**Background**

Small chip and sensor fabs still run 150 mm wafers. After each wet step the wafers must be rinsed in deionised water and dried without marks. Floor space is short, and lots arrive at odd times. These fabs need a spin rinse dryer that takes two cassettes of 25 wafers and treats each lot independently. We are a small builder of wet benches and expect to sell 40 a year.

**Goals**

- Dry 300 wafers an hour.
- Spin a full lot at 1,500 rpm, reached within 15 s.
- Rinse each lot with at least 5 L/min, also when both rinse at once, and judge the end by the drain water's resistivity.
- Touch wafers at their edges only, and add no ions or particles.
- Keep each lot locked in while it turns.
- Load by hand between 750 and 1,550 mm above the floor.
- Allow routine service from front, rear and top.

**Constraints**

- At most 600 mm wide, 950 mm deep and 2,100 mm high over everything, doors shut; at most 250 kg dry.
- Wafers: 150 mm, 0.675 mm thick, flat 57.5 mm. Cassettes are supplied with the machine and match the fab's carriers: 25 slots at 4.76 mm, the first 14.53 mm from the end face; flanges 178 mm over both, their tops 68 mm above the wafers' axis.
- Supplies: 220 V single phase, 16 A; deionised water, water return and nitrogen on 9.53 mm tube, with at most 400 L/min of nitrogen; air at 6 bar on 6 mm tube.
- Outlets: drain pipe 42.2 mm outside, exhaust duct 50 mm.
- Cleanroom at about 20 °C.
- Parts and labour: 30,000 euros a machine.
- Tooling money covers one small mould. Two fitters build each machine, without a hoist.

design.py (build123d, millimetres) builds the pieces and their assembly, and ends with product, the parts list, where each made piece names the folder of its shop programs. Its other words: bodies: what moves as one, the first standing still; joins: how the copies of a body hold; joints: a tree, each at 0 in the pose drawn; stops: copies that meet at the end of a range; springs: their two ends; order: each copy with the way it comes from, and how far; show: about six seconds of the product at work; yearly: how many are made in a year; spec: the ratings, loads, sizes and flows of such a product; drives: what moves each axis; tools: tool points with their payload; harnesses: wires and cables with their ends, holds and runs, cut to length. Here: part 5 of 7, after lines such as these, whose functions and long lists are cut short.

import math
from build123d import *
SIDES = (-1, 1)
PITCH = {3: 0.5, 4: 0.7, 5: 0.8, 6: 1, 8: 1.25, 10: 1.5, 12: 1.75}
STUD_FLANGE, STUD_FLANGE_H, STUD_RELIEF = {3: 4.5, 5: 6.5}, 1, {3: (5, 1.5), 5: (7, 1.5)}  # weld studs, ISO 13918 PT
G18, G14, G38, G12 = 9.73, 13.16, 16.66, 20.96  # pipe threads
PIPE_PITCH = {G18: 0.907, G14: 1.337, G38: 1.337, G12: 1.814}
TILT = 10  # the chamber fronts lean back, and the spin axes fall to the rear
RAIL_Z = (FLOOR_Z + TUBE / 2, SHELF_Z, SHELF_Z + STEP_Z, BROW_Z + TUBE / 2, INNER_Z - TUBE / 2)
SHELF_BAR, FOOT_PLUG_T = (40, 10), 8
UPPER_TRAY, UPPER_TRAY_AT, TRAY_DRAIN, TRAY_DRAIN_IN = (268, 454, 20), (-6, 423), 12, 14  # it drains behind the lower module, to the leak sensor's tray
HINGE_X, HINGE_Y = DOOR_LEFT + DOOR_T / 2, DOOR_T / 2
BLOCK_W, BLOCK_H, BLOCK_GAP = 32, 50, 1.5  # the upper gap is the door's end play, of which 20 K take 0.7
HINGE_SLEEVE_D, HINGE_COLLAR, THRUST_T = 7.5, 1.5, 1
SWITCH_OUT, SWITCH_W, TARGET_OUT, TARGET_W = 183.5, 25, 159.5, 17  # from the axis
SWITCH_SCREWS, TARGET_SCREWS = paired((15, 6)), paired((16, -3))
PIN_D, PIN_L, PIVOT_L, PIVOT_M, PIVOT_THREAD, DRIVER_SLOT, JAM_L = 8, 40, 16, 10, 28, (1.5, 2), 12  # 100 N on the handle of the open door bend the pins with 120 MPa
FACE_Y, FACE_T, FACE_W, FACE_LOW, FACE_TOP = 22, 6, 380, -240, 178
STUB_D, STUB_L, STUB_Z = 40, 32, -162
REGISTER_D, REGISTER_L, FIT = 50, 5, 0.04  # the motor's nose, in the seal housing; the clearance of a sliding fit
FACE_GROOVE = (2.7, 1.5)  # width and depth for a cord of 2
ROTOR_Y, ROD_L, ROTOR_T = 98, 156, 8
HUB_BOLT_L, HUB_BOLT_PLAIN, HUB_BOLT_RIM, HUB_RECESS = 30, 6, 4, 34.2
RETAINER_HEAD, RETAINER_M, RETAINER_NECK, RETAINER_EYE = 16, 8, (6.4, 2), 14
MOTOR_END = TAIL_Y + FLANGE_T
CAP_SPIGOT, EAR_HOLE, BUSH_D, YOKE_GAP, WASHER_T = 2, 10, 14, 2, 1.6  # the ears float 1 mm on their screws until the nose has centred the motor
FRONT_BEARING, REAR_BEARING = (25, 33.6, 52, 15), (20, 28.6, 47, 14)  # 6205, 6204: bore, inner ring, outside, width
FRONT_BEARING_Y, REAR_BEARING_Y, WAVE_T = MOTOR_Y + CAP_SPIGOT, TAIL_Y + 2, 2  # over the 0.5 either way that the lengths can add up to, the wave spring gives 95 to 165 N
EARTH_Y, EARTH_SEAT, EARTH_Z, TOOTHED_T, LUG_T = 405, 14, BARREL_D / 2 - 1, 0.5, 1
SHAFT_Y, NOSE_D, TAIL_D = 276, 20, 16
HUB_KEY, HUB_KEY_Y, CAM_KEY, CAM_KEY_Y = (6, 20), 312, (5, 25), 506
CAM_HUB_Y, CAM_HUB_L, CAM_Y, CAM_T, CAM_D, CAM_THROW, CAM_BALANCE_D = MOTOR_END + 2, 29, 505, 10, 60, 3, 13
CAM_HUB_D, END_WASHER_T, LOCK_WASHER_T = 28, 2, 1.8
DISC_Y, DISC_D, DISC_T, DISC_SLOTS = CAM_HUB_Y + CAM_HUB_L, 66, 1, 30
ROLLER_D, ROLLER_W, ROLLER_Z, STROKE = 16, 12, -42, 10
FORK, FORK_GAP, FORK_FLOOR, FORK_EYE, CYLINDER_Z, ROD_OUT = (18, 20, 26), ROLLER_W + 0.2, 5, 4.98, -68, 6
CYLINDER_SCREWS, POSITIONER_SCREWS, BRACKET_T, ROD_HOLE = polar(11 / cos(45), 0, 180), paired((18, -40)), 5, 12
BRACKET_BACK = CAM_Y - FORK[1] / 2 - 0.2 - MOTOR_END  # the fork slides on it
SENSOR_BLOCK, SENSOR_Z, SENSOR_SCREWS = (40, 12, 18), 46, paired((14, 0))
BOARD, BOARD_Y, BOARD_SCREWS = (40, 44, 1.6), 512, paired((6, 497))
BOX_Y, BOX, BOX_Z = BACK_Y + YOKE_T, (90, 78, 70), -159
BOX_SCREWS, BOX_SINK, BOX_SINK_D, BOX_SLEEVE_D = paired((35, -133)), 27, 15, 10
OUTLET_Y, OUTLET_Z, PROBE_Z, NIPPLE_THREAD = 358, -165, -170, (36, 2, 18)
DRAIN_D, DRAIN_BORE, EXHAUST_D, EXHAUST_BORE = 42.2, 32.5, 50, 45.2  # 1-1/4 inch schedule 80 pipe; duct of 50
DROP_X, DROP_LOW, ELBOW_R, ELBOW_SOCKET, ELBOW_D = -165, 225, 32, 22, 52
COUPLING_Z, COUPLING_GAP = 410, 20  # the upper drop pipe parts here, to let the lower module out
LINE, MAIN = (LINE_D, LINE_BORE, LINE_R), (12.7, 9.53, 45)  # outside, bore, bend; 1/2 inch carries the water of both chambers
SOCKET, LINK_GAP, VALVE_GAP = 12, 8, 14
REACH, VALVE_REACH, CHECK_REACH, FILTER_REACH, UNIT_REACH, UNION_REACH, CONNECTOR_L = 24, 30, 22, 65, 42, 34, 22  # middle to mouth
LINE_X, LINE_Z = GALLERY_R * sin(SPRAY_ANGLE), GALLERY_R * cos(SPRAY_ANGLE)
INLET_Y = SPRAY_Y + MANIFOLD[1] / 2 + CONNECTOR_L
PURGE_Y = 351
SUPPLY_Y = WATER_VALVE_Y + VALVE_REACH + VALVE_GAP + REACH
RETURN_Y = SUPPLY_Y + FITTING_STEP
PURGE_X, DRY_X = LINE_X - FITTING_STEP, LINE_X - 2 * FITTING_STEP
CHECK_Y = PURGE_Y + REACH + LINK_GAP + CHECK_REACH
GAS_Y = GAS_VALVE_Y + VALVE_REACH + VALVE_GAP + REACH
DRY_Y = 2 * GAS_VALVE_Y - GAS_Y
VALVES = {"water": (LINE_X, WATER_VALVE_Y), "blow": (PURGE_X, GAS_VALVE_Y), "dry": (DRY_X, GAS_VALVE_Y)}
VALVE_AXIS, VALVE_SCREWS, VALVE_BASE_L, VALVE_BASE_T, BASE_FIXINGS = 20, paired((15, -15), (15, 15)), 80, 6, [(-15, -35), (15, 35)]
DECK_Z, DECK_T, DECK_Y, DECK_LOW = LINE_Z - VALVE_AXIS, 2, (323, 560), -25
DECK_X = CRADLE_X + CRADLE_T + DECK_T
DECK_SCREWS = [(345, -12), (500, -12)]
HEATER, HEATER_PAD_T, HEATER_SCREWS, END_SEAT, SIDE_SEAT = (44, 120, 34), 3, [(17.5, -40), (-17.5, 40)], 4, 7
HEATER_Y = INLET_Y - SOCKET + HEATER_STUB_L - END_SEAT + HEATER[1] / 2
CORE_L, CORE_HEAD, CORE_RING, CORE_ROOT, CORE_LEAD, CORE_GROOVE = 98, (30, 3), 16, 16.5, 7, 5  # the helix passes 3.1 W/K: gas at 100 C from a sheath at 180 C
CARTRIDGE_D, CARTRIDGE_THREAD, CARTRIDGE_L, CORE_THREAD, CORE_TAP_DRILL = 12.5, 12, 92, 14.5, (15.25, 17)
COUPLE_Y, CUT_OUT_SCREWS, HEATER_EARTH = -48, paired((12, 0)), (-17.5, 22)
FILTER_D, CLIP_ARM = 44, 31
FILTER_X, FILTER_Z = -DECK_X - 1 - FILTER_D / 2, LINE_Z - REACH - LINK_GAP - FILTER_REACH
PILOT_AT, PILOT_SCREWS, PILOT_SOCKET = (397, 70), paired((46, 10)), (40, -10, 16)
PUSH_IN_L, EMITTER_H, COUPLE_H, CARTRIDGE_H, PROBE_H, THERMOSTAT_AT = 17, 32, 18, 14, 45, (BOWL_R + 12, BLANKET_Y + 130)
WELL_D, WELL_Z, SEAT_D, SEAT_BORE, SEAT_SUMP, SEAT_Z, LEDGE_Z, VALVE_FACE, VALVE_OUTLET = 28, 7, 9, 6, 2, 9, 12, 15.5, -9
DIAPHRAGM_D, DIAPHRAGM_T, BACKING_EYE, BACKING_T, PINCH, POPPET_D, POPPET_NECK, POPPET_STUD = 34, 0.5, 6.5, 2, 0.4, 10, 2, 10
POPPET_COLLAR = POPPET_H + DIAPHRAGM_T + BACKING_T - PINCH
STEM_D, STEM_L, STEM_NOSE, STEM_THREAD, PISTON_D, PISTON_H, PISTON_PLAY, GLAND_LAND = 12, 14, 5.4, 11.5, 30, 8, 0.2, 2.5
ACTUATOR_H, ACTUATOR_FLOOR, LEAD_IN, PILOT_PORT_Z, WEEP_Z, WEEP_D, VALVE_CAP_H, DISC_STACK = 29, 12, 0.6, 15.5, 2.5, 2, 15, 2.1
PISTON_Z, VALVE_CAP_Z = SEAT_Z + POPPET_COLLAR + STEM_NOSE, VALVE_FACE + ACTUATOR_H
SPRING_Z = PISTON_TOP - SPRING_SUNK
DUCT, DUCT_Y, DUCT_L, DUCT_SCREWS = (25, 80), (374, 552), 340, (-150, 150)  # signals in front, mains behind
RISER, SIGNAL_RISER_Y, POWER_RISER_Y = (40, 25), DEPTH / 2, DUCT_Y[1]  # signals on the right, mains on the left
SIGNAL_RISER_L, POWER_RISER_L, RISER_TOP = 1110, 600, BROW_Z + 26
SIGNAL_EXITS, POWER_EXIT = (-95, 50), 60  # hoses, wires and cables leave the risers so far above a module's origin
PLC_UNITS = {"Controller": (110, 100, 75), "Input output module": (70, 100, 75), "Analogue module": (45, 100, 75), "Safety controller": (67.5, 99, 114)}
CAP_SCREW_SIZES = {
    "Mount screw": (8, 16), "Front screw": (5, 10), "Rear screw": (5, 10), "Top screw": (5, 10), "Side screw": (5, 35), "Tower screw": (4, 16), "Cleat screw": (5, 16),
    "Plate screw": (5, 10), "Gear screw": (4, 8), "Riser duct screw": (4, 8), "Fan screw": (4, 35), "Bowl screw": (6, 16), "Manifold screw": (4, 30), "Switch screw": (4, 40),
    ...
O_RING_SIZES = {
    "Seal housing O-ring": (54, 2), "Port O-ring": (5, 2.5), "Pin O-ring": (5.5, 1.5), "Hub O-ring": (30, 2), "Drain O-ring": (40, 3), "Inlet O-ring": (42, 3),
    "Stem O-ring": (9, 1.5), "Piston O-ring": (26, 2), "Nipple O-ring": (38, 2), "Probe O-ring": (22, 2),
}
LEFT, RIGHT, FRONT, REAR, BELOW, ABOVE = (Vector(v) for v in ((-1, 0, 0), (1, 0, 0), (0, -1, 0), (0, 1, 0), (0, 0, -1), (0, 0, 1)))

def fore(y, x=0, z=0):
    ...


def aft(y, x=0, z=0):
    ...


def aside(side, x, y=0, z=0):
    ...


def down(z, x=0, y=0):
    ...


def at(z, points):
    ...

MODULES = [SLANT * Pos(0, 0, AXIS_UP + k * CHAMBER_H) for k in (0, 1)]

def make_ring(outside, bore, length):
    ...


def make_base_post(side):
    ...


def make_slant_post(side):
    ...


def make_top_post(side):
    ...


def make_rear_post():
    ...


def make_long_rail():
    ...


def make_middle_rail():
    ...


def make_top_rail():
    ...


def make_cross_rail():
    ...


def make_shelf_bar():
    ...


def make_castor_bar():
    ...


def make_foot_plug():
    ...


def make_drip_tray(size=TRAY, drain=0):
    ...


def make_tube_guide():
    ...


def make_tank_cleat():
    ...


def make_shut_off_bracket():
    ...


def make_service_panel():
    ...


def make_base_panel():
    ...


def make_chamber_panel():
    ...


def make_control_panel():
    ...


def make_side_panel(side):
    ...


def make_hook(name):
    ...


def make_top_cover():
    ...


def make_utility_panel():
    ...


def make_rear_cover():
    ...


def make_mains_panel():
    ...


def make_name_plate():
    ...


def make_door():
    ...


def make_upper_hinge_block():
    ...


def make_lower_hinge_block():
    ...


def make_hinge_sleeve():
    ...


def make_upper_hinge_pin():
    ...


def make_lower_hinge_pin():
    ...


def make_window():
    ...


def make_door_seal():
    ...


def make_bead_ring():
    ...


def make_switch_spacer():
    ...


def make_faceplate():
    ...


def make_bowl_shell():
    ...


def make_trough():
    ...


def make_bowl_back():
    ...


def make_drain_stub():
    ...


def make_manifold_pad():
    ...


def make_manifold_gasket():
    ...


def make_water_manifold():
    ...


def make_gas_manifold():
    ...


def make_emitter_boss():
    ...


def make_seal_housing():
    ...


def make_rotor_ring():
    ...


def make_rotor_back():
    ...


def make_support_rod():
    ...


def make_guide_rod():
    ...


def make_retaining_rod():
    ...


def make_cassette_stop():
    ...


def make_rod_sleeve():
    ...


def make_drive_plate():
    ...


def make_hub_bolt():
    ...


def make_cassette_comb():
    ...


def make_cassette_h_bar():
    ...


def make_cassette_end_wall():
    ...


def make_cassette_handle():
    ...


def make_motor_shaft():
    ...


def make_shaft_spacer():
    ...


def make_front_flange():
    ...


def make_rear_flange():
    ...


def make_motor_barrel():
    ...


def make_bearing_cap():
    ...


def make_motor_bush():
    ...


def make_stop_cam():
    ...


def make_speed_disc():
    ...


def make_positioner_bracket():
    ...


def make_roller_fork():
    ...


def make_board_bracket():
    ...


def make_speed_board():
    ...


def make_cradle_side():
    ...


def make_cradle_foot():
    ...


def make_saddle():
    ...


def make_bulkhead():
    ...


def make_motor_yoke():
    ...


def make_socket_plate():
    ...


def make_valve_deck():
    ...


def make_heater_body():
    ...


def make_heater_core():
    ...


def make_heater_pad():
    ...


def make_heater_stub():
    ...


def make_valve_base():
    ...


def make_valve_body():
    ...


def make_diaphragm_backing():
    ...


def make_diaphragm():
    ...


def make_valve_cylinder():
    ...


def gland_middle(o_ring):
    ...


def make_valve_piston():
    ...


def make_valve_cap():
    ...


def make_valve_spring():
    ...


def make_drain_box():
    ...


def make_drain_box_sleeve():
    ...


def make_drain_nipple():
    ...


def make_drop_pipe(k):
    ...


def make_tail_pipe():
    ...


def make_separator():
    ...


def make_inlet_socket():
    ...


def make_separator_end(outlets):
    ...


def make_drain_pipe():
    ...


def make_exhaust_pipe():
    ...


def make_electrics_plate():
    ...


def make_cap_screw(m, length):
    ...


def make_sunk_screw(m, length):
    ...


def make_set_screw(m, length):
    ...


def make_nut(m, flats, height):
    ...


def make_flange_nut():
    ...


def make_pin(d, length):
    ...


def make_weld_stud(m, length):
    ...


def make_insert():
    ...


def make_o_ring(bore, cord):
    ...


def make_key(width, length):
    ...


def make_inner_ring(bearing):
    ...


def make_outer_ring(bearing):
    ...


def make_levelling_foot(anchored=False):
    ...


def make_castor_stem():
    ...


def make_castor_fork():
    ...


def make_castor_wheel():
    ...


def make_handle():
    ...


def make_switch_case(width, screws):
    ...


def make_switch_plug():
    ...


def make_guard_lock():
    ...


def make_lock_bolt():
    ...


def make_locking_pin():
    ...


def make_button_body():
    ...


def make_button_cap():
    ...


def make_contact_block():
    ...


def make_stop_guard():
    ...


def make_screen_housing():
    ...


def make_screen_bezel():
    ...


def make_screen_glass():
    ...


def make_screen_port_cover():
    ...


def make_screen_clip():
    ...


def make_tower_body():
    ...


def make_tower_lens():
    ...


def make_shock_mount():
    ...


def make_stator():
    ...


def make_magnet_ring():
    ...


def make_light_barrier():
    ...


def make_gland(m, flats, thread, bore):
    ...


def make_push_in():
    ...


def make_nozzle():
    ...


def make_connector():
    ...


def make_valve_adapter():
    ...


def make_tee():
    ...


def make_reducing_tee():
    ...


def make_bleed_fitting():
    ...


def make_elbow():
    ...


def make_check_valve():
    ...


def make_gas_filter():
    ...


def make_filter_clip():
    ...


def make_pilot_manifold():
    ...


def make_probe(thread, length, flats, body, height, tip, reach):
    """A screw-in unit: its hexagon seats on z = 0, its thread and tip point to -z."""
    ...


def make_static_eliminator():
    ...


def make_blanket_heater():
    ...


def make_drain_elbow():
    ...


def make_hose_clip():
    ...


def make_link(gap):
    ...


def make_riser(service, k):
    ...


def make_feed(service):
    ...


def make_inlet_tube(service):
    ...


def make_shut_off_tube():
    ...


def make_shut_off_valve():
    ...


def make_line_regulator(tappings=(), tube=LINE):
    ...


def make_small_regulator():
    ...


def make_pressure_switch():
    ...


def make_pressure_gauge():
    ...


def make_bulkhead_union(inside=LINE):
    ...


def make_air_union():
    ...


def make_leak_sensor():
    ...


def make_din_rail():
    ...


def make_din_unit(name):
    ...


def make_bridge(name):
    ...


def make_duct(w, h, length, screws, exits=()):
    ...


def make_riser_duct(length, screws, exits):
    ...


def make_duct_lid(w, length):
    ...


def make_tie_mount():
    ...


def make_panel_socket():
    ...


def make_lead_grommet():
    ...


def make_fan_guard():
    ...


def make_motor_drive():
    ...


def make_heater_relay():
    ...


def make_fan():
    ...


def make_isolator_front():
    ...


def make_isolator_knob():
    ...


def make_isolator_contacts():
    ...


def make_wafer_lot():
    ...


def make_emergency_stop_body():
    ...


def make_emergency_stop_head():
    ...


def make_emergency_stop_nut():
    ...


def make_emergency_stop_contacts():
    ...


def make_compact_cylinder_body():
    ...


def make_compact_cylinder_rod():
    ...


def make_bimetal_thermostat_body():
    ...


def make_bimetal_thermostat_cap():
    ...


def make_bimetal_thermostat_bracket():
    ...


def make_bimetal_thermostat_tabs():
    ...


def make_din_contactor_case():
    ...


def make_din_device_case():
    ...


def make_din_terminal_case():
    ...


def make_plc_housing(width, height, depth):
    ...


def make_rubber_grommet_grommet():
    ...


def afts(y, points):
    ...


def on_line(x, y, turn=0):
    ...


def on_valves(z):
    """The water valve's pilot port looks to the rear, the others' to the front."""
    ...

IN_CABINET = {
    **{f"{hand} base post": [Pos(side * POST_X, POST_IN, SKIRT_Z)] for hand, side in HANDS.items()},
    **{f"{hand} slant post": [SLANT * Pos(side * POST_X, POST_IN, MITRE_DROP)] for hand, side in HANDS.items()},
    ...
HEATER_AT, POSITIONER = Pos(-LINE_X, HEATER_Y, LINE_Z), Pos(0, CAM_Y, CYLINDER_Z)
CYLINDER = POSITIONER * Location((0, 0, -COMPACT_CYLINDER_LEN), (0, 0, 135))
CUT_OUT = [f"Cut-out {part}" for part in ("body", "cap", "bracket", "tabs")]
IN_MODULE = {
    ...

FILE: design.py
    "Motor earth screw": [Pos(0, EARTH_Y, EARTH_Z + TOOTHED_T + LUG_T)],
    "Stop cam": [aft(CAM_HUB_Y)],
    "Cam key": [Pos(0, CAM_KEY_Y, (TAIL_D - CAM_KEY[0] - 1) / 2)],
    "Speed disc": [aft(DISC_Y)],
    "End washer": [aft(DISC_Y + DISC_T)],
    "Lock washer": [aft(DISC_Y + DISC_T + END_WASHER_T)],
    "End screw": [aft(DISC_Y + DISC_T + END_WASHER_T + LOCK_WASHER_T)],
    "Positioner bracket": [POSITIONER],
    "Positioner screw": afts(MOTOR_END + BRACKET_BACK, POSITIONER_SCREWS),
    "Cylinder body": [CYLINDER],
    "Cylinder rod": [CYLINDER],
    "Cylinder screw": [POSITIONER * place for place in at(BRACKET_T, CYLINDER_SCREWS)],
    "Roller fork": [POSITIONER * Pos(0, 0, ROD_OUT)],
    "Fork screw": [POSITIONER * Pos(0, 0, ROD_OUT + FORK_FLOOR)],
    "Track roller": [aft(CAM_Y - ROLLER_W / 2, 0, ROLLER_Z)],
    "Roller pin": [aft(CAM_Y - FORK[1] / 2, 0, ROLLER_Z)],
    "Board bracket": [aft(MOTOR_END, 0, SENSOR_Z)],
    "Board bracket screw": [aft(MOTOR_END + SENSOR_BLOCK[2], x, SENSOR_Z) for x, _ in SENSOR_SCREWS],
    "Speed board": [down(SENSOR_Z - SENSOR_BLOCK[1] / 2, 0, BOARD_Y)],
    "Light barrier": [down(SENSOR_Z - SENSOR_BLOCK[1] / 2 - BOARD[2], 0, DISC_Y + DISC_T / 2)],
    "Board screw": [down(SENSOR_Z - SENSOR_BLOCK[1] / 2 - BOARD[2], x, y) for x, y in BOARD_SCREWS],
    "Drain box": [Pos(0, BOX_Y, STUB_Z)],
    "Drain O-ring": [aft(BOX_Y + 2, 0, STUB_Z)],
    "Drain box sleeve": afts(BOX_Y, BOX_SCREWS),
    "Drain box screw": afts(BOX_Y + BOX[2] - BOX_SINK, BOX_SCREWS),
    "Drain nipple": [aside(-1, NIPPLE_THREAD[2] - BOX[0] / 2, OUTLET_Y, OUTLET_Z)],
    "Resistivity probe": [aside(1, BOX[0] / 2, OUTLET_Y, PROBE_Z)],
    **{name: [aside(side, side * (BOX[0] - FACE_GROOVE[1]) / 2, OUTLET_Y, z)] for name, side, z in (("Nipple O-ring", -1, OUTLET_Z), ("Probe O-ring", 1, PROBE_Z))},
    "Valve deck": [Pos(0, 0, DECK_Z)],
    "Deck screw": [aside(side, side * DECK_X, y, z) for side in SIDES for y, z in DECK_SCREWS],
    "Heater pad": [Pos(-LINE_X, HEATER_Y, DECK_Z)],
    "Heater body": [HEATER_AT],
    "Heater stub": [aft(INLET_Y - SOCKET, -LINE_X, LINE_Z), aside(1, HEATER[0] / 2 - LINE_X - SIDE_SEAT, DRY_Y, LINE_Z)],
    "Heater screw": [HEATER_AT * place for place in at(HEATER[2] / 2, HEATER_SCREWS)],
    "Heater earth screw": [HEATER_AT * Pos(*HEATER_EARTH, HEATER[2] / 2 + TOOTHED_T + LUG_T)],
    "Heater core": [HEATER_AT * aft(HEATER[1] / 2)],
    "Cartridge heater": [HEATER_AT * aft(HEATER[1] / 2 + CORE_HEAD[1])],
    "Thermocouple": [HEATER_AT * Pos(0, COUPLE_Y, HEATER[2] / 2)],
    **{name: [HEATER_AT * Pos(0, 0, HEATER[2] / 2)] for name in CUT_OUT},
    "Cut-out screw": [HEATER_AT * place for place in at(HEATER[2] / 2 + 0.7, CUT_OUT_SCREWS)],
    "Valve body": [on_line(x, y) for x, y in VALVES.values()],
    "Valve adapter": [on_line(x, y) * port for x, y in VALVES.values() for port in (fore(-VALVE_REACH), aft(VALVE_REACH))],
    "Valve base": on_valves(-VALVE_AXIS),
    "Valve base screw": [base * place for base in on_valves(-VALVE_AXIS) for place in at(VALVE_BASE_T, BASE_FIXINGS)],
    "Diaphragm": on_valves(SEAT_Z),
    "Diaphragm backing": on_valves(LEDGE_Z + DIAPHRAGM_T),
    "Valve cylinder": on_valves(VALVE_FACE),
    "Valve piston": on_valves(PISTON_Z),
    "Stem O-ring": on_valves(PISTON_Z + gland_middle("Stem O-ring")),
    "Piston O-ring": on_valves(PISTON_Z + STEM_L + gland_middle("Piston O-ring")),
    "Valve spring": on_valves(SPRING_Z),
    "Valve cap": on_valves(VALVE_CAP_Z),
    **{name: [cap * place for cap in on_valves(VALVE_CAP_Z) for place in at(VALVE_CAP_H + over, VALVE_SCREWS)] for name, over in (("Disc spring stack", 0), ("Valve screw", DISC_STACK))},
    "Check valve": [on_line(PURGE_X, CHECK_Y)],
    "Tee": [on_line(LINE_X, PURGE_Y, 180), on_line(LINE_X, SUPPLY_Y), on_line(DRY_X, GAS_Y, -90), on_line(FILTER_X, GAS_Y) * Rot(90, 0, 0)],
    "Elbow": [on_line(LINE_X, RETURN_Y), on_line(PURGE_X, PURGE_Y, 90), on_line(DRY_X, DRY_Y, 180), on_line(PURGE_X, GAS_Y, -90)],
    "Bleed fitting": [Pos(FILTER_X, GAS_Y, LINE_Z + REACH)],
    "Gas filter": [Pos(FILTER_X, GAS_Y, FILTER_Z)],
    "Filter clip": [Pos(FILTER_X, GAS_Y, FILTER_Z)],
    "Filter clip screw": [aside(-1, -DECK_X - 2, GAS_Y - CLIP_ARM, FILTER_Z)],
    "Pilot manifold": [aside(1, DECK_X, *PILOT_AT)],
    "Pilot screw": [aside(1, DECK_X, *PILOT_AT) * place for place in at(6, PILOT_SCREWS)],
}

VALVE_FITTINGS = [("Tee", 0), ("Tee", 1), ("Check valve", 0), ("Elbow", 3), ("Elbow", 2), ("Tee", 2)]  # in front of each valve, and behind it
DECK_TUBES = [  # tube, the fitting that it leaves and that one's reach, its way, the fitting that it enters
    ("Spray tube", ("Connector", 1), CONNECTOR_L, REAR, ("Tee", 0)),
    ("Link tube", ("Tee", 1), REACH, REAR, ("Elbow", 0)),
    ("Link tube", ("Tee", 0), REACH, LEFT, ("Elbow", 1)),
    ("Link tube", ("Elbow", 1), REACH, REAR, ("Check valve", 0)),
    ("Link tube", ("Elbow", 3), REACH, LEFT, ("Tee", 2)),
    ("Filter tube", ("Tee", 2), REACH, LEFT, ("Tee", 3)),
    ("Link tube", ("Tee", 3), REACH, BELOW, ("Gas filter", 0)),
]
for tube_name, (fitting_name, fitting_index), fitting_reach, tube_way, _ in DECK_TUBES:
    IN_MODULE.setdefault(tube_name, []).append(Plane(IN_MODULE[fitting_name][fitting_index].position + tube_way * (fitting_reach - SOCKET), z_dir=tube_way).location)


def placed(name, piece):
    """The copies of a piece: those of the lower module come first."""
    return [place * piece for place in IN_CABINET.get(name) or [module * p for module in MODULES for p in IN_MODULE[name]]]


if __name__ == "__main__":
    assembly = Compound(children=[
        *placed("Left base post", make_base_post(-1)),  # Left base post
        *placed("Right base post", make_base_post(1)),  # Right base post
        *placed("Left slant post", make_slant_post(-1)),  # Left slant post
        *placed("Right slant post", make_slant_post(1)),  # Right slant post
        *placed("Left top post", make_top_post(-1)),  # Left top post
        *placed("Right top post", make_top_post(1)),  # Right top post
        *placed("Left rear post", make_rear_post()),  # Left rear post
        *placed("Right rear post", make_rear_post()),  # Right rear post
        *placed("Long rail", make_long_rail()),  # Long rail
        *placed("Middle rail", make_middle_rail()),  # Middle rail
        *placed("Top rail", make_top_rail()),  # Top rail
        *placed("Cross rail", make_cross_rail()),  # Cross rail
        *placed("Shelf bar", make_shelf_bar()),  # Shelf bar
        *placed("Castor bar", make_castor_bar()),  # Castor bar
        *placed("Foot plug", make_foot_plug()),  # Foot plug
        *placed("Drip tray", make_drip_tray()),  # Drip tray
        *placed("Upper tray", make_drip_tray(UPPER_TRAY, TRAY_DRAIN)),  # Upper tray
        *placed("Tank cleat", make_tank_cleat()),  # Tank cleat
        *placed("Service panel", make_service_panel()),  # Service panel
        *placed("Levelling foot", make_levelling_foot()),  # Levelling foot
        *placed("Anchor foot", make_levelling_foot(anchored=True)),  # Anchor foot
        *placed("Foot nut", make_nut(12, 18, 10.8)),  # Foot nut
        *placed("Castor stem", make_castor_stem()),  # Castor stem
        *placed("Castor fork", make_castor_fork()),  # Castor fork
        *placed("Castor wheel", make_castor_wheel()),  # Castor wheel
        *placed("Shock mount", make_shock_mount()),  # Shock mount
        *placed("Mount screw", make_cap_screw(*CAP_SCREW_SIZES["Mount screw"])),  # Mount screw
        *placed("Base panel", make_base_panel()),  # Base panel
        *placed("Chamber panel", make_chamber_panel()),  # Chamber panel
        *placed("Control panel", make_control_panel()),  # Control panel
        *placed("Left side panel", make_side_panel(-1)),  # Left side panel
        *placed("Right side panel", make_side_panel(1)),  # Right side panel
        *placed("Top cover", make_top_cover()),  # Top cover
        *placed("Utility panel", make_utility_panel()),  # Utility panel
        *placed("Rear cover", make_rear_cover()),  # Rear cover
        *placed("Mains panel", make_mains_panel()),  # Mains panel
        *placed("Front screw", make_cap_screw(*CAP_SCREW_SIZES["Front screw"])),  # Front screw
        *placed("Rear screw", make_cap_screw(*CAP_SCREW_SIZES["Rear screw"])),  # Rear screw
        *placed("Top screw", make_cap_screw(*CAP_SCREW_SIZES["Top screw"])),  # Top screw
        *placed("Side insert", make_insert()),  # Side insert
        *placed("Side screw", make_cap_screw(*CAP_SCREW_SIZES["Side screw"])),  # Side screw
        *placed("Tray hook", make_hook("Tray hook")),  # Tray hook
        *placed("Side hook", make_hook("Side hook")),  # Side hook
        *placed("Name plate", make_name_plate()),  # Name plate
        *placed("Small stud", make_weld_stud(3, 16)),  # Small stud
        *placed("Small nut", make_nut(3, 5.5, 2.4)),  # Small nut
        *placed("Emergency stop guard", make_stop_guard()),  # Emergency stop guard
        *placed("Emergency stop body", make_emergency_stop_body()),  # Emergency stop body
        *placed("Emergency stop head", make_emergency_stop_head()),  # Emergency stop head
        *placed("Emergency stop nut", make_emergency_stop_nut()),  # Emergency stop nut
        *placed("Emergency stop contacts", make_emergency_stop_contacts()),  # Emergency stop contacts
        *placed("Screen housing", make_screen_housing()),  # Screen housing
        *placed("Screen bezel", make_screen_bezel()),  # Screen bezel
        *placed("Screen glass", make_screen_glass()),  # Screen glass
        *placed("Screen port cover", make_screen_port_cover()),  # Screen port cover
        *placed("Screen clip", make_screen_clip()),  # Screen clip
        *placed("Tower body", make_tower_body()),  # Tower body
        *placed("Green lens", make_tower_lens()),  # Green lens
        *placed("Amber lens", make_tower_lens()),  # Amber lens
        *placed("Red lens", make_tower_lens()),  # Red lens
        *placed("Tower screw", make_cap_screw(*CAP_SCREW_SIZES["Tower screw"])),  # Tower screw
        *placed("Separator", make_separator()),  # Separator
        *placed("Separator front", make_separator_end(False)),  # Separator front
        *placed("Separator rear", make_separator_end(True)),  # Separator rear
        *placed("Cleat screw", make_cap_screw(*CAP_SCREW_SIZES["Cleat screw"])),  # Cleat screw
        *placed("Drain pipe", make_drain_pipe()),  # Drain pipe
        *placed("Exhaust pipe", make_exhaust_pipe()),  # Exhaust pipe
        *placed("Inlet socket", make_inlet_socket()),  # Inlet socket
        *placed("Inlet O-ring", make_o_ring(*O_RING_SIZES["Inlet O-ring"])),  # Inlet O-ring
        *placed("Lower drop pipe", make_drop_pipe(0)),  # Lower drop pipe
        *placed("Upper drop pipe", make_drop_pipe(1)),  # Upper drop pipe
        *placed("Tail pipe", make_tail_pipe()),  # Tail pipe
        *placed("Pipe coupling", make_ring(ELBOW_D, DRAIN_D, COUPLING_GAP + 2 * ELBOW_SOCKET)),  # Pipe coupling
        *placed("Drain elbow", make_drain_elbow()),  # Drain elbow
        *placed("Hose clip", make_hose_clip()),  # Hose clip
        *placed("Leak sensor", make_leak_sensor()),  # Leak sensor
        *placed("Water regulator", make_line_regulator([4], MAIN)),  # Water regulator
        *placed("Return regulator", make_line_regulator()),  # Return regulator
        *placed("Gas regulator", make_line_regulator([6, 4])),  # Gas regulator
        *placed("Small regulator", make_small_regulator()),  # Small regulator
        *placed("Regulator nut", make_nut(24, 30, 5)),  # Regulator nut
        *placed("Pressure gauge", make_pressure_gauge()),  # Pressure gauge
        *placed("Pressure switch", make_pressure_switch()),  # Pressure switch
        *placed("Reducing tee", make_reducing_tee()),  # Reducing tee
        *placed("Riser tee", make_tee()),  # Riser tee
        *placed("Water feed tube", make_feed("Water")),  # Water feed tube
        *placed("Return feed tube", make_feed("Return")),  # Return feed tube
        *placed("Gas feed tube", make_feed("Gas")),  # Gas feed tube
        *placed("Lower water tube", make_riser("Water", 0)),  # Lower water tube
        *placed("Upper water tube", make_riser("Water", 1)),  # Upper water tube
        *placed("Lower return tube", make_riser("Return", 0)),  # Lower return tube
        *placed("Upper return tube", make_riser("Return", 1)),  # Upper return tube
        *placed("Lower gas tube", make_riser("Gas", 0)),  # Lower gas tube
        *placed("Upper gas tube", make_riser("Gas", 1)),  # Upper gas tube
        *placed("Water inlet tube", make_inlet_tube("Water")),  # Water inlet tube
        *placed("Return inlet tube", make_inlet_tube("Return")),  # Return inlet tube
        *placed("Gas inlet tube", make_inlet_tube("Gas")),  # Gas inlet tube
        *placed("Water union", make_bulkhead_union(MAIN)),  # Water union
        *placed("Return union", make_bulkhead_union()),  # Return union
        *placed("Gas union", make_bulkhead_union()),  # Gas union
        *placed("Shut-off valve", make_shut_off_valve()),  # Shut-off valve
        *placed("Shut-off tube", make_shut_off_tube()),  # Shut-off tube
        *placed("Shut-off bracket", make_shut_off_bracket()),  # Shut-off bracket
        *placed("Shut-off screw", make_cap_screw(*CAP_SCREW_SIZES["Shut-off screw"])),  # Shut-off screw
        *placed("Air union", make_air_union()),  # Air union
        *placed("Union nut", make_nut(20, 26, 6)),  # Union nut
        *placed("Electrics plate", make_electrics_plate()),  # Electrics plate
        *placed("Plate screw", make_cap_screw(*CAP_SCREW_SIZES["Plate screw"])),  # Plate screw
        *placed("Gear screw", make_cap_screw(*CAP_SCREW_SIZES["Gear screw"])),  # Gear screw
        *placed("DIN rail", make_din_rail()),  # DIN rail
        *placed("Controller", make_plc_housing(*PLC_UNITS["Controller"])),  # Controller
        *placed("Input output module", make_plc_housing(*PLC_UNITS["Input output module"])),  # Input output module
        *placed("Analogue module", make_plc_housing(*PLC_UNITS["Analogue module"])),  # Analogue module
        *placed("Safety controller", make_plc_housing(*PLC_UNITS["Safety controller"])),  # Safety controller
        *placed("Resistivity monitor", make_din_unit("Resistivity monitor")),  # Resistivity monitor
        *placed("Breaker", make_din_unit("Breaker")),  # Breaker
        *placed("Main breaker", make_din_unit("Main breaker")),  # Main breaker
        *placed("End stop", make_din_unit("End stop")),  # End stop
        *placed("Fuse terminal", make_din_unit("Fuse terminal")),  # Fuse terminal
        *placed("Contactor", make_din_contactor_case()),  # Contactor
        *placed("Power supply", make_din_device_case()),  # Power supply
        *placed("Terminal", make_din_terminal_case()),  # Terminal
        *placed("Earth bridge", make_bridge("Earth bridge")),  # Earth bridge
        *placed("Plus bridge", make_bridge("Plus bridge")),  # Plus bridge
        *placed("Minus bridge", make_bridge("Minus bridge")),  # Minus bridge
        *placed("Wire duct", make_duct(*DUCT, DUCT_L, DUCT_SCREWS)),  # Wire duct
        *placed("Wire duct lid", make_duct_lid(DUCT[0], DUCT_L)),  # Wire duct lid
        *placed("Riser duct", make_riser_duct(SIGNAL_RISER_L, RAIL_Z[1:3], [module.position.Z + z for module in MODULES for z in SIGNAL_EXITS])),  # Riser duct
        *placed("Riser duct lid", make_duct_lid(RISER[0], SIGNAL_RISER_L)),  # Riser duct lid
        *placed("Mains duct", make_riser_duct(POWER_RISER_L, RAIL_Z[2:4], [MODULES[1].position.Z + POWER_EXIT])),  # Mains duct
        *placed("Mains duct lid", make_duct_lid(RISER[0], POWER_RISER_L)),  # Mains duct lid
        *placed("Riser duct screw", make_cap_screw(*CAP_SCREW_SIZES["Riser duct screw"])),  # Riser duct screw
        *placed("Frame tie mount", make_tie_mount()),  # Frame tie mount
        *placed("Frame earth stud", make_weld_stud(5, 12)),  # Frame earth stud
        *placed("Frame earth nut", make_flange_nut()),  # Frame earth nut
        *placed("Tube guide", make_tube_guide()),  # Tube guide
        *placed("Guide grommet", make_rubber_grommet_grommet()),  # Guide grommet
        *placed("Motor drive", make_motor_drive()),  # Motor drive
        *placed("Heater relay", make_heater_relay()),  # Heater relay
        *placed("Fan", make_fan()),  # Fan
        *placed("Fan guard", make_fan_guard()),  # Fan guard
        *placed("Fan screw", make_cap_screw(*CAP_SCREW_SIZES["Fan screw"])),  # Fan screw
        *placed("Isolator front", make_isolator_front()),  # Isolator front
        *placed("Isolator knob", make_isolator_knob()),  # Isolator knob
        *placed("Isolator contacts", make_isolator_contacts()),  # Isolator contacts
        *placed("Mains gland", make_gland(20, 24, 17, 10.5)),  # Mains gland
        *placed("Gland nut", make_nut(20, 26, 6)),  # Gland nut
        *placed("Socket plate", make_socket_plate()),  # Socket plate
        *placed("Panel socket", make_panel_socket()),  # Panel socket
        *placed("Socket nut", make_nut(20, 24, 3)),  # Socket nut
        *placed("Tie mount", make_tie_mount()),  # Tie mount
        *placed("Cradle earth stud", make_weld_stud(5, 12)),  # Cradle earth stud
        *placed("Cradle earth nut", make_flange_nut()),  # Cradle earth nut
        *placed("Cradle side", make_cradle_side()),  # Cradle side
        *placed("Cradle foot", make_cradle_foot()),  # Cradle foot
        *placed("Saddle", make_saddle()),  # Saddle
        *placed("Bulkhead", make_bulkhead()),  # Bulkhead
        *placed("Motor yoke", make_motor_yoke()),  # Motor yoke
        *placed("Faceplate", make_faceplate()),  # Faceplate
        *placed("Bowl shell", make_bowl_shell()),  # Bowl shell
        *placed("Trough", make_trough()),  # Trough

        *placed("Bowl back", make_bowl_back()),  # Bowl back
        *placed("Drain stub", make_drain_stub()),  # Drain stub
        *placed("Bowl screw", make_cap_screw(*CAP_SCREW_SIZES["Bowl screw"])),  # Bowl screw
        *placed("Manifold pad", make_manifold_pad()),  # Manifold pad
        *placed("Manifold gasket", make_manifold_gasket()),  # Manifold gasket
        *placed("Water manifold", make_water_manifold()),  # Water manifold
        *placed("Gas manifold", make_gas_manifold()),  # Gas manifold
        *placed("Manifold screw", make_cap_screw(*CAP_SCREW_SIZES["Manifold screw"])),  # Manifold screw
        *placed("Nozzle", make_nozzle()),  # Nozzle
        *placed("Connector", make_connector()),  # Connector
        *placed("Emitter boss", make_emitter_boss()),  # Emitter boss
        *placed("Static eliminator", make_static_eliminator()),  # Static eliminator
        *placed("Blanket heater", make_blanket_heater()),  # Blanket heater
        *placed("Seal stud", make_weld_stud(5, 16)),  # Seal stud
        *placed("Seal housing", make_seal_housing()),  # Seal housing
        *placed("Seal housing O-ring", make_o_ring(*O_RING_SIZES["Seal housing O-ring"])),  # Seal housing O-ring
        *placed("Seal nut", make_nut(5, 8, 4.7)),  # Seal nut
        *placed("Push-in fitting", make_push_in()),  # Push-in fitting
        *placed("Button body", make_button_body()),  # Button body
        *placed("Stop button", make_button_cap()),  # Stop button
        *placed("Start button", make_button_cap()),  # Start button
        *placed("Button nut", make_nut(22, 27, 6)),  # Button nut
        *placed("Button contacts", make_contact_block()),  # Button contacts
        *placed("Lead grommet", make_lead_grommet()),  # Lead grommet
        *placed("Switch spacer", make_switch_spacer()),  # Switch spacer
        *placed("Door switch", make_switch_case(SWITCH_W, SWITCH_SCREWS)),  # Door switch
        *placed("Switch plug", make_switch_plug()),  # Switch plug
        *placed("Switch plug nut", make_ring(10, 7, 9)),  # Switch plug nut
        *placed("Switch screw", make_cap_screw(*CAP_SCREW_SIZES["Switch screw"])),  # Switch screw
        *placed("Guard lock", make_guard_lock()),  # Guard lock
        *placed("Lock bolt", make_lock_bolt()),  # Lock bolt
        *placed("Lock screw", make_cap_screw(*CAP_SCREW_SIZES["Lock screw"])),  # Lock screw
        *placed("Locking pin", make_locking_pin()),  # Locking pin
        *placed("Door", make_door()),  # Door
        *placed("Window", make_window()),  # Window
        *placed("Door seal", make_door_seal()),  # Door seal
        *placed("Bead ring", make_bead_ring()),  # Bead ring
        *placed("Window screw", make_cap_screw(*CAP_SCREW_SIZES["Window screw"])),  # Window screw
        *placed("Port O-ring", make_o_ring(*O_RING_SIZES["Port O-ring"])),  # Port O-ring
        *placed("Gas way plug", make_set_screw(4, 6)),  # Gas way plug
        *placed("Handle", make_handle()),  # Handle
        *placed("Handle screw", make_cap_screw(*CAP_SCREW_SIZES["Handle screw"])),  # Handle screw
        *placed("Switch actuator", make_switch_case(TARGET_W, TARGET_SCREWS)),  # Switch actuator
        *placed("Actuator screw", make_cap_screw(*CAP_SCREW_SIZES["Actuator screw"])),  # Actuator screw
        *placed("Lower hinge block", make_lower_hinge_block()),  # Lower hinge block
        *placed("Upper hinge block", make_upper_hinge_block()),  # Upper hinge block
        *placed("Hinge sleeve", make_hinge_sleeve()),  # Hinge sleeve
        *placed("Hinge screw", make_cap_screw(*CAP_SCREW_SIZES["Hinge screw"])),  # Hinge screw
        *placed("Upper hinge pin", make_upper_hinge_pin()),  # Upper hinge pin
        *placed("Pin O-ring", make_o_ring(*O_RING_SIZES["Pin O-ring"])),  # Pin O-ring
        *placed("Lower hinge pin", make_lower_hinge_pin()),  # Lower hinge pin
        *placed("Thrust washer", make_ring(14, PIN_D + 0.2, THRUST_T)),  # Thrust washer
        *placed("Jam screw", make_set_screw(PIVOT_M, JAM_L)),  # Jam screw
        *placed("Rotor ring", make_rotor_ring()),  # Rotor ring
        *placed("Rotor back", make_rotor_back()),  # Rotor back
        *placed("Support rod", make_support_rod()),  # Support rod
        *placed("Guide rod", make_guide_rod()),  # Guide rod
        *placed("Retaining rod", make_retaining_rod()),  # Retaining rod
        *placed("Rod sleeve", make_rod_sleeve()),  # Rod sleeve
        *placed("Cassette stop", make_cassette_stop()),  # Cassette stop
        *placed("Rotor bolt", make_cap_screw(*CAP_SCREW_SIZES["Rotor bolt"])),  # Rotor bolt
        *placed("Drive plate", make_drive_plate()),  # Drive plate
        *placed("Hub bolt", make_hub_bolt()),  # Hub bolt
        *placed("Hub O-ring", make_o_ring(*O_RING_SIZES["Hub O-ring"])),  # Hub O-ring
        *placed("Hub key", make_key(*HUB_KEY)),  # Hub key
        *placed("Cassette H-bar", make_cassette_h_bar()),  # Cassette H-bar
        *placed("Cassette comb", make_cassette_comb()),  # Cassette comb
        *placed("Cassette end wall", make_cassette_end_wall()),  # Cassette end wall
        *placed("Cassette handle", make_cassette_handle()),  # Cassette handle
        *placed("Wafer lot", make_wafer_lot()),  # Wafer lot
        *placed("Motor shaft", make_motor_shaft()),  # Motor shaft
        *placed("Shaft spacer", make_shaft_spacer()),  # Shaft spacer
        *placed("Front flange", make_front_flange()),  # Front flange
        *placed("Motor barrel", make_motor_barrel()),  # Motor barrel
        *placed("Rear flange", make_rear_flange()),  # Rear flange
        *placed("Bearing cap", make_bearing_cap()),  # Bearing cap
        *placed("Bearing cap screw", make_sunk_screw(4, 12)),  # Bearing cap screw
        *placed("Tie screw", make_cap_screw(*CAP_SCREW_SIZES["Tie screw"])),  # Tie screw
        *placed("Motor bush", make_motor_bush()),  # Motor bush
        *placed("Motor washer", make_ring(16, 8.4, WASHER_T)),  # Motor washer
        *placed("Motor screw", make_cap_screw(*CAP_SCREW_SIZES["Motor screw"])),  # Motor screw
        *placed("Front bearing inner", make_inner_ring(FRONT_BEARING)),  # Front bearing inner
        *placed("Front bearing outer", make_outer_ring(FRONT_BEARING)),  # Front bearing outer
        *placed("Rear bearing inner", make_inner_ring(REAR_BEARING)),  # Rear bearing inner
        *placed("Rear bearing outer", make_outer_ring(REAR_BEARING)),  # Rear bearing outer
        *placed("Wave spring", make_ring(46.8, 39.2, WAVE_T)),  # Wave spring
        *placed("Motor stator", make_stator()),  # Motor stator
        *placed("Motor magnet ring", make_magnet_ring()),  # Motor magnet ring
        *placed("Motor gland", make_gland(12, 15, 8, 4.2)),  # Motor gland
        *placed("Toothed washer", make_ring(8, 4.3, TOOTHED_T)),  # Toothed washer
        *placed("Motor earth screw", make_cap_screw(*CAP_SCREW_SIZES["Motor earth screw"])),  # Motor earth screw
        *placed("Stop cam", make_stop_cam()),  # Stop cam
        *placed("Cam key", make_key(*CAM_KEY)),  # Cam key
        *placed("Speed disc", make_speed_disc()),  # Speed disc
        *placed("End washer", make_ring(24, 6.4, END_WASHER_T)),  # End washer
        *placed("Lock washer", make_ring(10.8, 6.5, LOCK_WASHER_T)),  # Lock washer
        *placed("End screw", make_cap_screw(*CAP_SCREW_SIZES["End screw"])),  # End screw
        *placed("Positioner bracket", make_positioner_bracket()),  # Positioner bracket
        *placed("Positioner screw", make_cap_screw(*CAP_SCREW_SIZES["Positioner screw"])),  # Positioner screw
        *placed("Cylinder body", make_compact_cylinder_body()),  # Cylinder body
        *placed("Cylinder rod", make_compact_cylinder_rod()),  # Cylinder rod
        *placed("Cylinder screw", make_cap_screw(*CAP_SCREW_SIZES["Cylinder screw"])),  # Cylinder screw
        *placed("Roller fork", make_roller_fork()),  # Roller fork
        *placed("Fork screw", make_cap_screw(*CAP_SCREW_SIZES["Fork screw"])),  # Fork screw
        *placed("Track roller", make_ring(ROLLER_D, 5, ROLLER_W)),  # Track roller
        *placed("Roller pin", make_pin(5, FORK[1])),  # Roller pin
        *placed("Board bracket", make_board_bracket()),  # Board bracket
        *placed("Board bracket screw", make_cap_screw(*CAP_SCREW_SIZES["Board bracket screw"])),  # Board bracket screw
        *placed("Speed board", make_speed_board()),  # Speed board
        *placed("Light barrier", make_light_barrier()),  # Light barrier
        *placed("Board screw", make_cap_screw(*CAP_SCREW_SIZES["Board screw"])),  # Board screw
        *placed("Drain box", make_drain_box()),  # Drain box
        *placed("Drain O-ring", make_o_ring(*O_RING_SIZES["Drain O-ring"])),  # Drain O-ring
        *placed("Drain box sleeve", make_drain_box_sleeve()),  # Drain box sleeve
        *placed("Drain box screw", make_cap_screw(*CAP_SCREW_SIZES["Drain box screw"])),  # Drain box screw
        *placed("Drain nipple", make_drain_nipple()),  # Drain nipple
        *placed("Resistivity probe", make_probe(G12, 14, 27, 22, PROBE_H, 12, 55)),  # Resistivity probe
        *placed("Nipple O-ring", make_o_ring(*O_RING_SIZES["Nipple O-ring"])),  # Nipple O-ring
        *placed("Probe O-ring", make_o_ring(*O_RING_SIZES["Probe O-ring"])),  # Probe O-ring
        *placed("Valve deck", make_valve_deck()),  # Valve deck
        *placed("Deck screw", make_cap_screw(*CAP_SCREW_SIZES["Deck screw"])),  # Deck screw
        *placed("Heater pad", make_heater_pad()),  # Heater pad
        *placed("Heater body", make_heater_body()),  # Heater body
        *placed("Heater stub", make_heater_stub()),  # Heater stub
        *placed("Heater screw", make_cap_screw(*CAP_SCREW_SIZES["Heater screw"])),  # Heater screw
        *placed("Heater earth screw", make_cap_screw(*CAP_SCREW_SIZES["Heater earth screw"])),  # Heater earth screw
        *placed("Heater core", make_heater_core()),  # Heater core
        *placed("Cartridge heater", make_probe(G38, CARTRIDGE_THREAD, 22, CARTRIDGE_D, CARTRIDGE_H, CARTRIDGE_D - FIT, CARTRIDGE_L)),  # Cartridge heater
        *placed("Thermocouple", make_probe(6, 6, 10, 5, COUPLE_H, 1.5, HEATER[2] / 2)),  # Thermocouple
        *placed("Cut-out body", make_bimetal_thermostat_body()),  # Cut-out body
        *placed("Cut-out cap", make_bimetal_thermostat_cap()),  # Cut-out cap
        *placed("Cut-out bracket", make_bimetal_thermostat_bracket()),  # Cut-out bracket
        *placed("Cut-out tabs", make_bimetal_thermostat_tabs()),  # Cut-out tabs
        *placed("Cut-out screw", make_cap_screw(*CAP_SCREW_SIZES["Cut-out screw"])),  # Cut-out screw
        *placed("Valve body", make_valve_body()),  # Valve body
        *placed("Valve base", make_valve_base()),  # Valve base
        *placed("Valve base screw", make_cap_screw(*CAP_SCREW_SIZES["Valve base screw"])),  # Valve base screw
        *placed("Diaphragm", make_diaphragm()),  # Diaphragm
        *placed("Diaphragm backing", make_diaphragm_backing()),  # Diaphragm backing
        *placed("Valve cylinder", make_valve_cylinder()),  # Valve cylinder
        *placed("Valve piston", make_valve_piston()),  # Valve piston
        *placed("Stem O-ring", make_o_ring(*O_RING_SIZES["Stem O-ring"])),  # Stem O-ring
        *placed("Piston O-ring", make_o_ring(*O_RING_SIZES["Piston O-ring"])),  # Piston O-ring
        *placed("Valve spring", make_valve_spring()),  # Valve spring
        *placed("Valve cap", make_valve_cap()),  # Valve cap
        *placed("Disc spring stack", make_ring(10, 4.2, DISC_STACK)),  # Disc spring stack
        *placed("Valve screw", make_cap_screw(*CAP_SCREW_SIZES["Valve screw"])),  # Valve screw
        *placed("Check valve", make_check_valve()),  # Check valve
        *placed("Tee", make_tee()),  # Tee
        *placed("Elbow", make_elbow()),  # Elbow
        *placed("Bleed fitting", make_bleed_fitting()),  # Bleed fitting
        *placed("Gas filter", make_gas_filter()),  # Gas filter
        *placed("Filter clip", make_filter_clip()),  # Filter clip
        *placed("Filter clip screw", make_cap_screw(*CAP_SCREW_SIZES["Filter clip screw"])),  # Filter clip screw
        *placed("Pilot manifold", make_pilot_manifold()),  # Pilot manifold
        *placed("Pilot screw", make_cap_screw(*CAP_SCREW_SIZES["Pilot screw"])),  # Pilot screw
        *placed("Spray tube", make_link(PURGE_Y - REACH - INLET_Y)),  # Spray tube
        *placed("Valve adapter", make_valve_adapter()),  # Valve adapter
        *placed("Link tube", make_link(LINK_GAP)),  # Link tube
        *placed("Filter tube", make_link(DRY_X - FILTER_X - 2 * REACH)),  # Filter tube
    ])


def of(name, *which, k=None):
    """Names of a piece's copies in the cabinet or in module k: all, or those with these indices."""
    count = len(IN_CABINET[name] if k is None else IN_MODULE[name])
    return [f"{name}-{(k or 0) * count + n + 1}" for n in which or range(count)]


def tilted(way):
    return (Rot(-TILT, 0, 0) * Pos(way)).position


def thread(d, pitch, start, end, male=False):
    """From one point to another, or between two heights on the piece's axis."""
    return {"male": male, "d": d, "pitch": pitch, **{word: list(p) if isinstance(p, tuple) else [0, 0, p] for word, p in (("from", start), ("to", end))}}


def made(material, finish, *names, **more):
    return {name: {"folder": name.lower().replace(" ", "_").replace("-", "_"), "material": material, "finish": finish, **more} for name in names}


def bought(what, material, finish, grams, *threads, **more):
    return {"bought": what, "material": material, "finish": finish, "grams": grams, **({"threads": list(threads)} if threads else {}), **more}


def tubing(grams, tube=LINE):
    return bought(f"PFA tube {'3/8 x 1/4' if tube == LINE else '1/2 x 3/8'} inch, cut to length", "PFA", MILKY, grams, tube=tube[0], flexible=True)


WHITE, MILKY, STEEL, BLACK, GREY, IVORY = "#c9cdd6 plastic", "#e6e8e4 plastic", "stainless steel", "black plastic", "light grey plastic", "#d2cab0 plastic"
CASTOR = "swivel castor with a threaded stem M12 x 9, 50 x 25 cast nylon wheel, 150 kg"
STOP = "emergency stop button 22 mm, 40 mm head, twist release, 2 NC"
BUTTON = "industrial push button 22 mm, momentary, full guard, 1 NO + 1 NC, lit 24 V"
PANEL = "touch panel 7 inch, cut-out 192 x 138, 24 V 6 W"
TOWER = "wall signal tower, three LED tiers and sounder, 24 V 3 W"
SWITCH_UNIT = "rotary isolator switch 25 A, 2-pole, plate 48 x 48, hole 22"
MOTOR = "frameless brushless motor 85 x 13, bore 51, 1.4 N m, 3000 rpm at 310 V, Hall sensors"
THERMOSTAT = "bimetal disc thermostat, 140 C, opens when hot, manual reset, 10 A"
DOOR_SWITCH = "coded magnetic safety door switch 42 x 25 x 13 with an angled M8 plug, two channels, 24 V"
GUARD_LOCKING = "safety guard lock 75 x 26 x 26, locked by spring, released by solenoid or by a 3 mm service key in its mounting face, monitored bolt, holds 1000 N, 24 V 5 W"
AIR_CYLINDER = "compact air cylinder 20 x 10, inside thread M6"

PIECES = {
    **made("stainless steel 304", STEEL, "Left base post", "Right base post", "Left slant post", "Right slant post", "Left top post", "Right top post", "Left rear post", "Right rear post",
           "Long rail", "Middle rail", "Top rail", "Cross rail", "Shelf bar", "Castor bar", "Drip tray", "Tank cleat", "Service panel", "Name plate", "Cradle side", "Cradle foot", "Saddle", "Bulkhead",
           "Motor yoke", "Valve deck", "Shaft spacer", "Speed disc", "Roller fork", "Drain box sleeve", "Socket plate", "Tube guide", "Valve spring", "Valve base", "Motor bush",
           "Upper tray", "Shut-off bracket", "Hinge sleeve"),
    **made("stainless steel 304", STEEL, "Foot plug", threads=[thread(12, 1.75, 0, FOOT_PLUG_T)]),
    **made("stainless steel 316L", STEEL, "Faceplate", "Bowl shell", "Trough", "Bowl back", "Drain stub", "Manifold pad", "Gas manifold", "Emitter boss", "Seal housing", "Rotor ring", "Rotor back",
           "Support rod", "Guide rod", "Cassette stop", "Drive plate", "Upper hinge pin", "Heater body", "Heater stub"),
    **made("stainless steel 316L", STEEL, "Retaining rod", threads=[thread(RETAINER_M, PITCH[RETAINER_M], ROD_L + RETAINER_NECK[1], ROD_L + ROTOR_T, True)]),
    **made("stainless steel 316L", STEEL, "Heater core", threads=[thread(G38, PIPE_PITCH[G38], CORE_HEAD[1], CORE_HEAD[1] - CORE_THREAD)]),
    **made("stainless steel 316L", STEEL, "Hub bolt", threads=[thread(10, 1.5, -HUB_BOLT_PLAIN, -HUB_BOLT_L, True)]),
    **made("stainless steel 316L", STEEL, "Lower hinge pin", threads=[thread(PIVOT_M, PITCH[PIVOT_M], 0, -PIVOT_THREAD, True)]),
    **made("stainless steel 17-4PH", STEEL, "Motor shaft", threads=[thread(10, 1.5, 0, 20)]),
    **made("stainless steel 17-4PH", STEEL, "Stop cam"),
    **made("aluminium 6061-T6", "aluminium", "Front flange", "Rear flange", "Motor barrel", "Bearing cap", "Positioner bracket", "Board bracket", "Valve cylinder", "Valve cap"),
    **made("aluminium 5052-H32", "aluminium", "Electrics plate"),
    **made("PP", WHITE, "Base panel", "Chamber panel", "Control panel", "Left side panel", "Right side panel", "Top cover", "Utility panel", "Rear cover", "Mains panel", "Door", "Upper hinge block",
           "Side hook", "Tray hook", "Bead ring"),
    **made("PP", WHITE, "Lower hinge block", threads=[thread(PIVOT_M, PITCH[PIVOT_M], (0, BLOCK_H / 2, FACE_Y - HINGE_Y), (0, BLOCK_H / 2 - PIVOT_THREAD - JAM_L, FACE_Y - HINGE_Y))]),
    **made("PP", MILKY, "Drain box", threads=[thread(*NIPPLE_THREAD[:2], *[(x - BOX[0] / 2, OUTLET_Y - BOX_Y, OUTLET_Z - STUB_Z) for x in (0, NIPPLE_THREAD[2])])]),
    **made("PP", MILKY, "Drain nipple", threads=[thread(*NIPPLE_THREAD[:2], NIPPLE_THREAD[2] - 4, 0, True)]),
    **made("acetal (POM)", BLACK, "Switch spacer"),
    **made("acetal (POM)", "white plastic", "Valve piston", threads=[thread(5, 0.8, -STEM_NOSE, STEM_THREAD - STEM_NOSE)]),
    **made("PVC", "grey plastic", "Separator", "Separator front", "Separator rear", "Inlet socket", "Drain pipe", "Exhaust pipe", "Lower drop pipe", "Upper drop pipe", "Tail pipe"),
    **made("PVDF", MILKY, "Water manifold"),
    **made("PFA", MILKY, "Valve body"),
    **made("PVDF", "#33343c plastic", "Cassette H-bar", "Cassette comb", "Cassette end wall", "Cassette handle"),
    **made("PTFE", "white plastic", "Heater pad", "Rod sleeve"),
    **made("PTFE", "white plastic", "Diaphragm", flexible=True, threads=[thread(5, 0.8, POPPET_COLLAR + POPPET_NECK, POPPET_COLLAR + POPPET_STUD, True)]),
    **made("acrylic", "dark grey clear", "Window"),
    **made("rubber FKM", "#d8c6ac rubber", "Door seal", "Diaphragm backing"),
    **made("silicone", "#b8523a rubber", "Manifold gasket"),
    **made("FR4", "green plastic", "Speed board"),
    **{name: {"bought": f"ISO4762 M{m}x{length}", "finish": STEEL} for name, (m, length) in CAP_SCREW_SIZES.items()},
    "Bearing cap screw": {"bought": "ISO10642 M4x12", "finish": STEEL},
    "Gas way plug": {"bought": "ISO4026 M4x6", "finish": STEEL},  # set in thread sealant
    "Jam screw": {"bought": f"ISO4026 M{PIVOT_M}x{JAM_L}", "finish": STEEL},
    "Foot nut": {"bought": "ISO4032 M12", "finish": STEEL},
    "Seal nut": {"bought": "ISO4032 M5", "finish": STEEL},
    "Motor washer": {"bought": "ISO7089 M8", "finish": STEEL},
    "Small nut": {"bought": "ISO4032 M3", "finish": STEEL},
    "Roller pin": {"bought": "ISO2338 5x20"},
    "Side insert": {"bought": "INSERT M5x6"},
    **{f"{end} bearing {ring}": {"bought": f"BEARING {size}"} for end, size in (("Front", 6205), ("Rear", 6204)) for ring in ("inner", "outer")},
    **{name: {"bought": f"ORING {bore}x{cord}", "material": "rubber FKM"} for name, (bore, cord) in O_RING_SIZES.items()},
    "Seal stud": bought("weld stud M5 x 16, stainless", "stainless steel 316", STEEL, 2.5, thread(5, 0.8, STUD_FLANGE_H, 16, True)),
    "Small stud": bought("weld stud M3 x 16, stainless", "stainless steel 304", STEEL, 0.9, thread(3, 0.5, STUD_FLANGE_H, 16, True)),
    "Hub key": bought("parallel key 6 x 6 x 20, stainless", "stainless steel 316", STEEL, 5),
    "Cam key": bought("parallel key 5 x 5 x 25, stainless", "stainless steel 316", STEEL, 4.7),
    "End washer": bought("large washer 6.4 x 24 x 2, stainless", "stainless steel 304", STEEL, 6.6),
    "Lock washer": bought("wedge lock washer M6, 6.5 x 10.8 x 1.8, stainless", "stainless steel 316", STEEL, 0.8),
    "Thrust washer": bought("PTFE washer 8.2 x 14 x 1", "PTFE", "white plastic", 0.2),
    "Wave spring": bought("bearing preload wave spring for a bore of 47, 46.8 x 39.2 x 0.46, free 3.9, 130 N at 2, 68 N/mm", "spring steel", "steel", 2),
    "Toothed washer": bought("toothed lock washer 4.3 x 8 x 0.5, DIN 6798, stainless", "stainless steel 304", STEEL, 0.2),
    "Disc spring stack": bought("three disc springs 10 x 4.2 x 0.6 in series, stainless, 400 N at 2.1", "stainless steel 304", STEEL, 0.9),
    **{name: bought("serrated flange nut M5, DIN 6923, stainless", "stainless steel 304", STEEL, 1.8, thread(5, 0.8, 0, 5)) for name in ("Frame earth nut", "Cradle earth nut")},
    "Track roller": bought("yoke track roller 5 x 16 x 12, sealed", "bearing steel 100Cr6", "steel", 14),
    "Levelling foot": bought("levelling foot M12 x 65, base 45, stainless, 400 kg", "stainless steel 304", STEEL, 240, thread(12, 1.75, 26, 90, True)),
    "Anchor foot": bought("bolt-down levelling foot M12 x 65, swivel base 45 with a lug, stainless, 400 kg", "stainless steel 304", STEEL, 310, thread(12, 1.75, 26, 90, True)),
    "Castor stem": bought(CASTOR, "zinc steel", "zinc steel", 48, thread(12, 1.75, 0, 9, True)),
    "Castor fork": bought(CASTOR, "zinc steel", "zinc steel", 112),
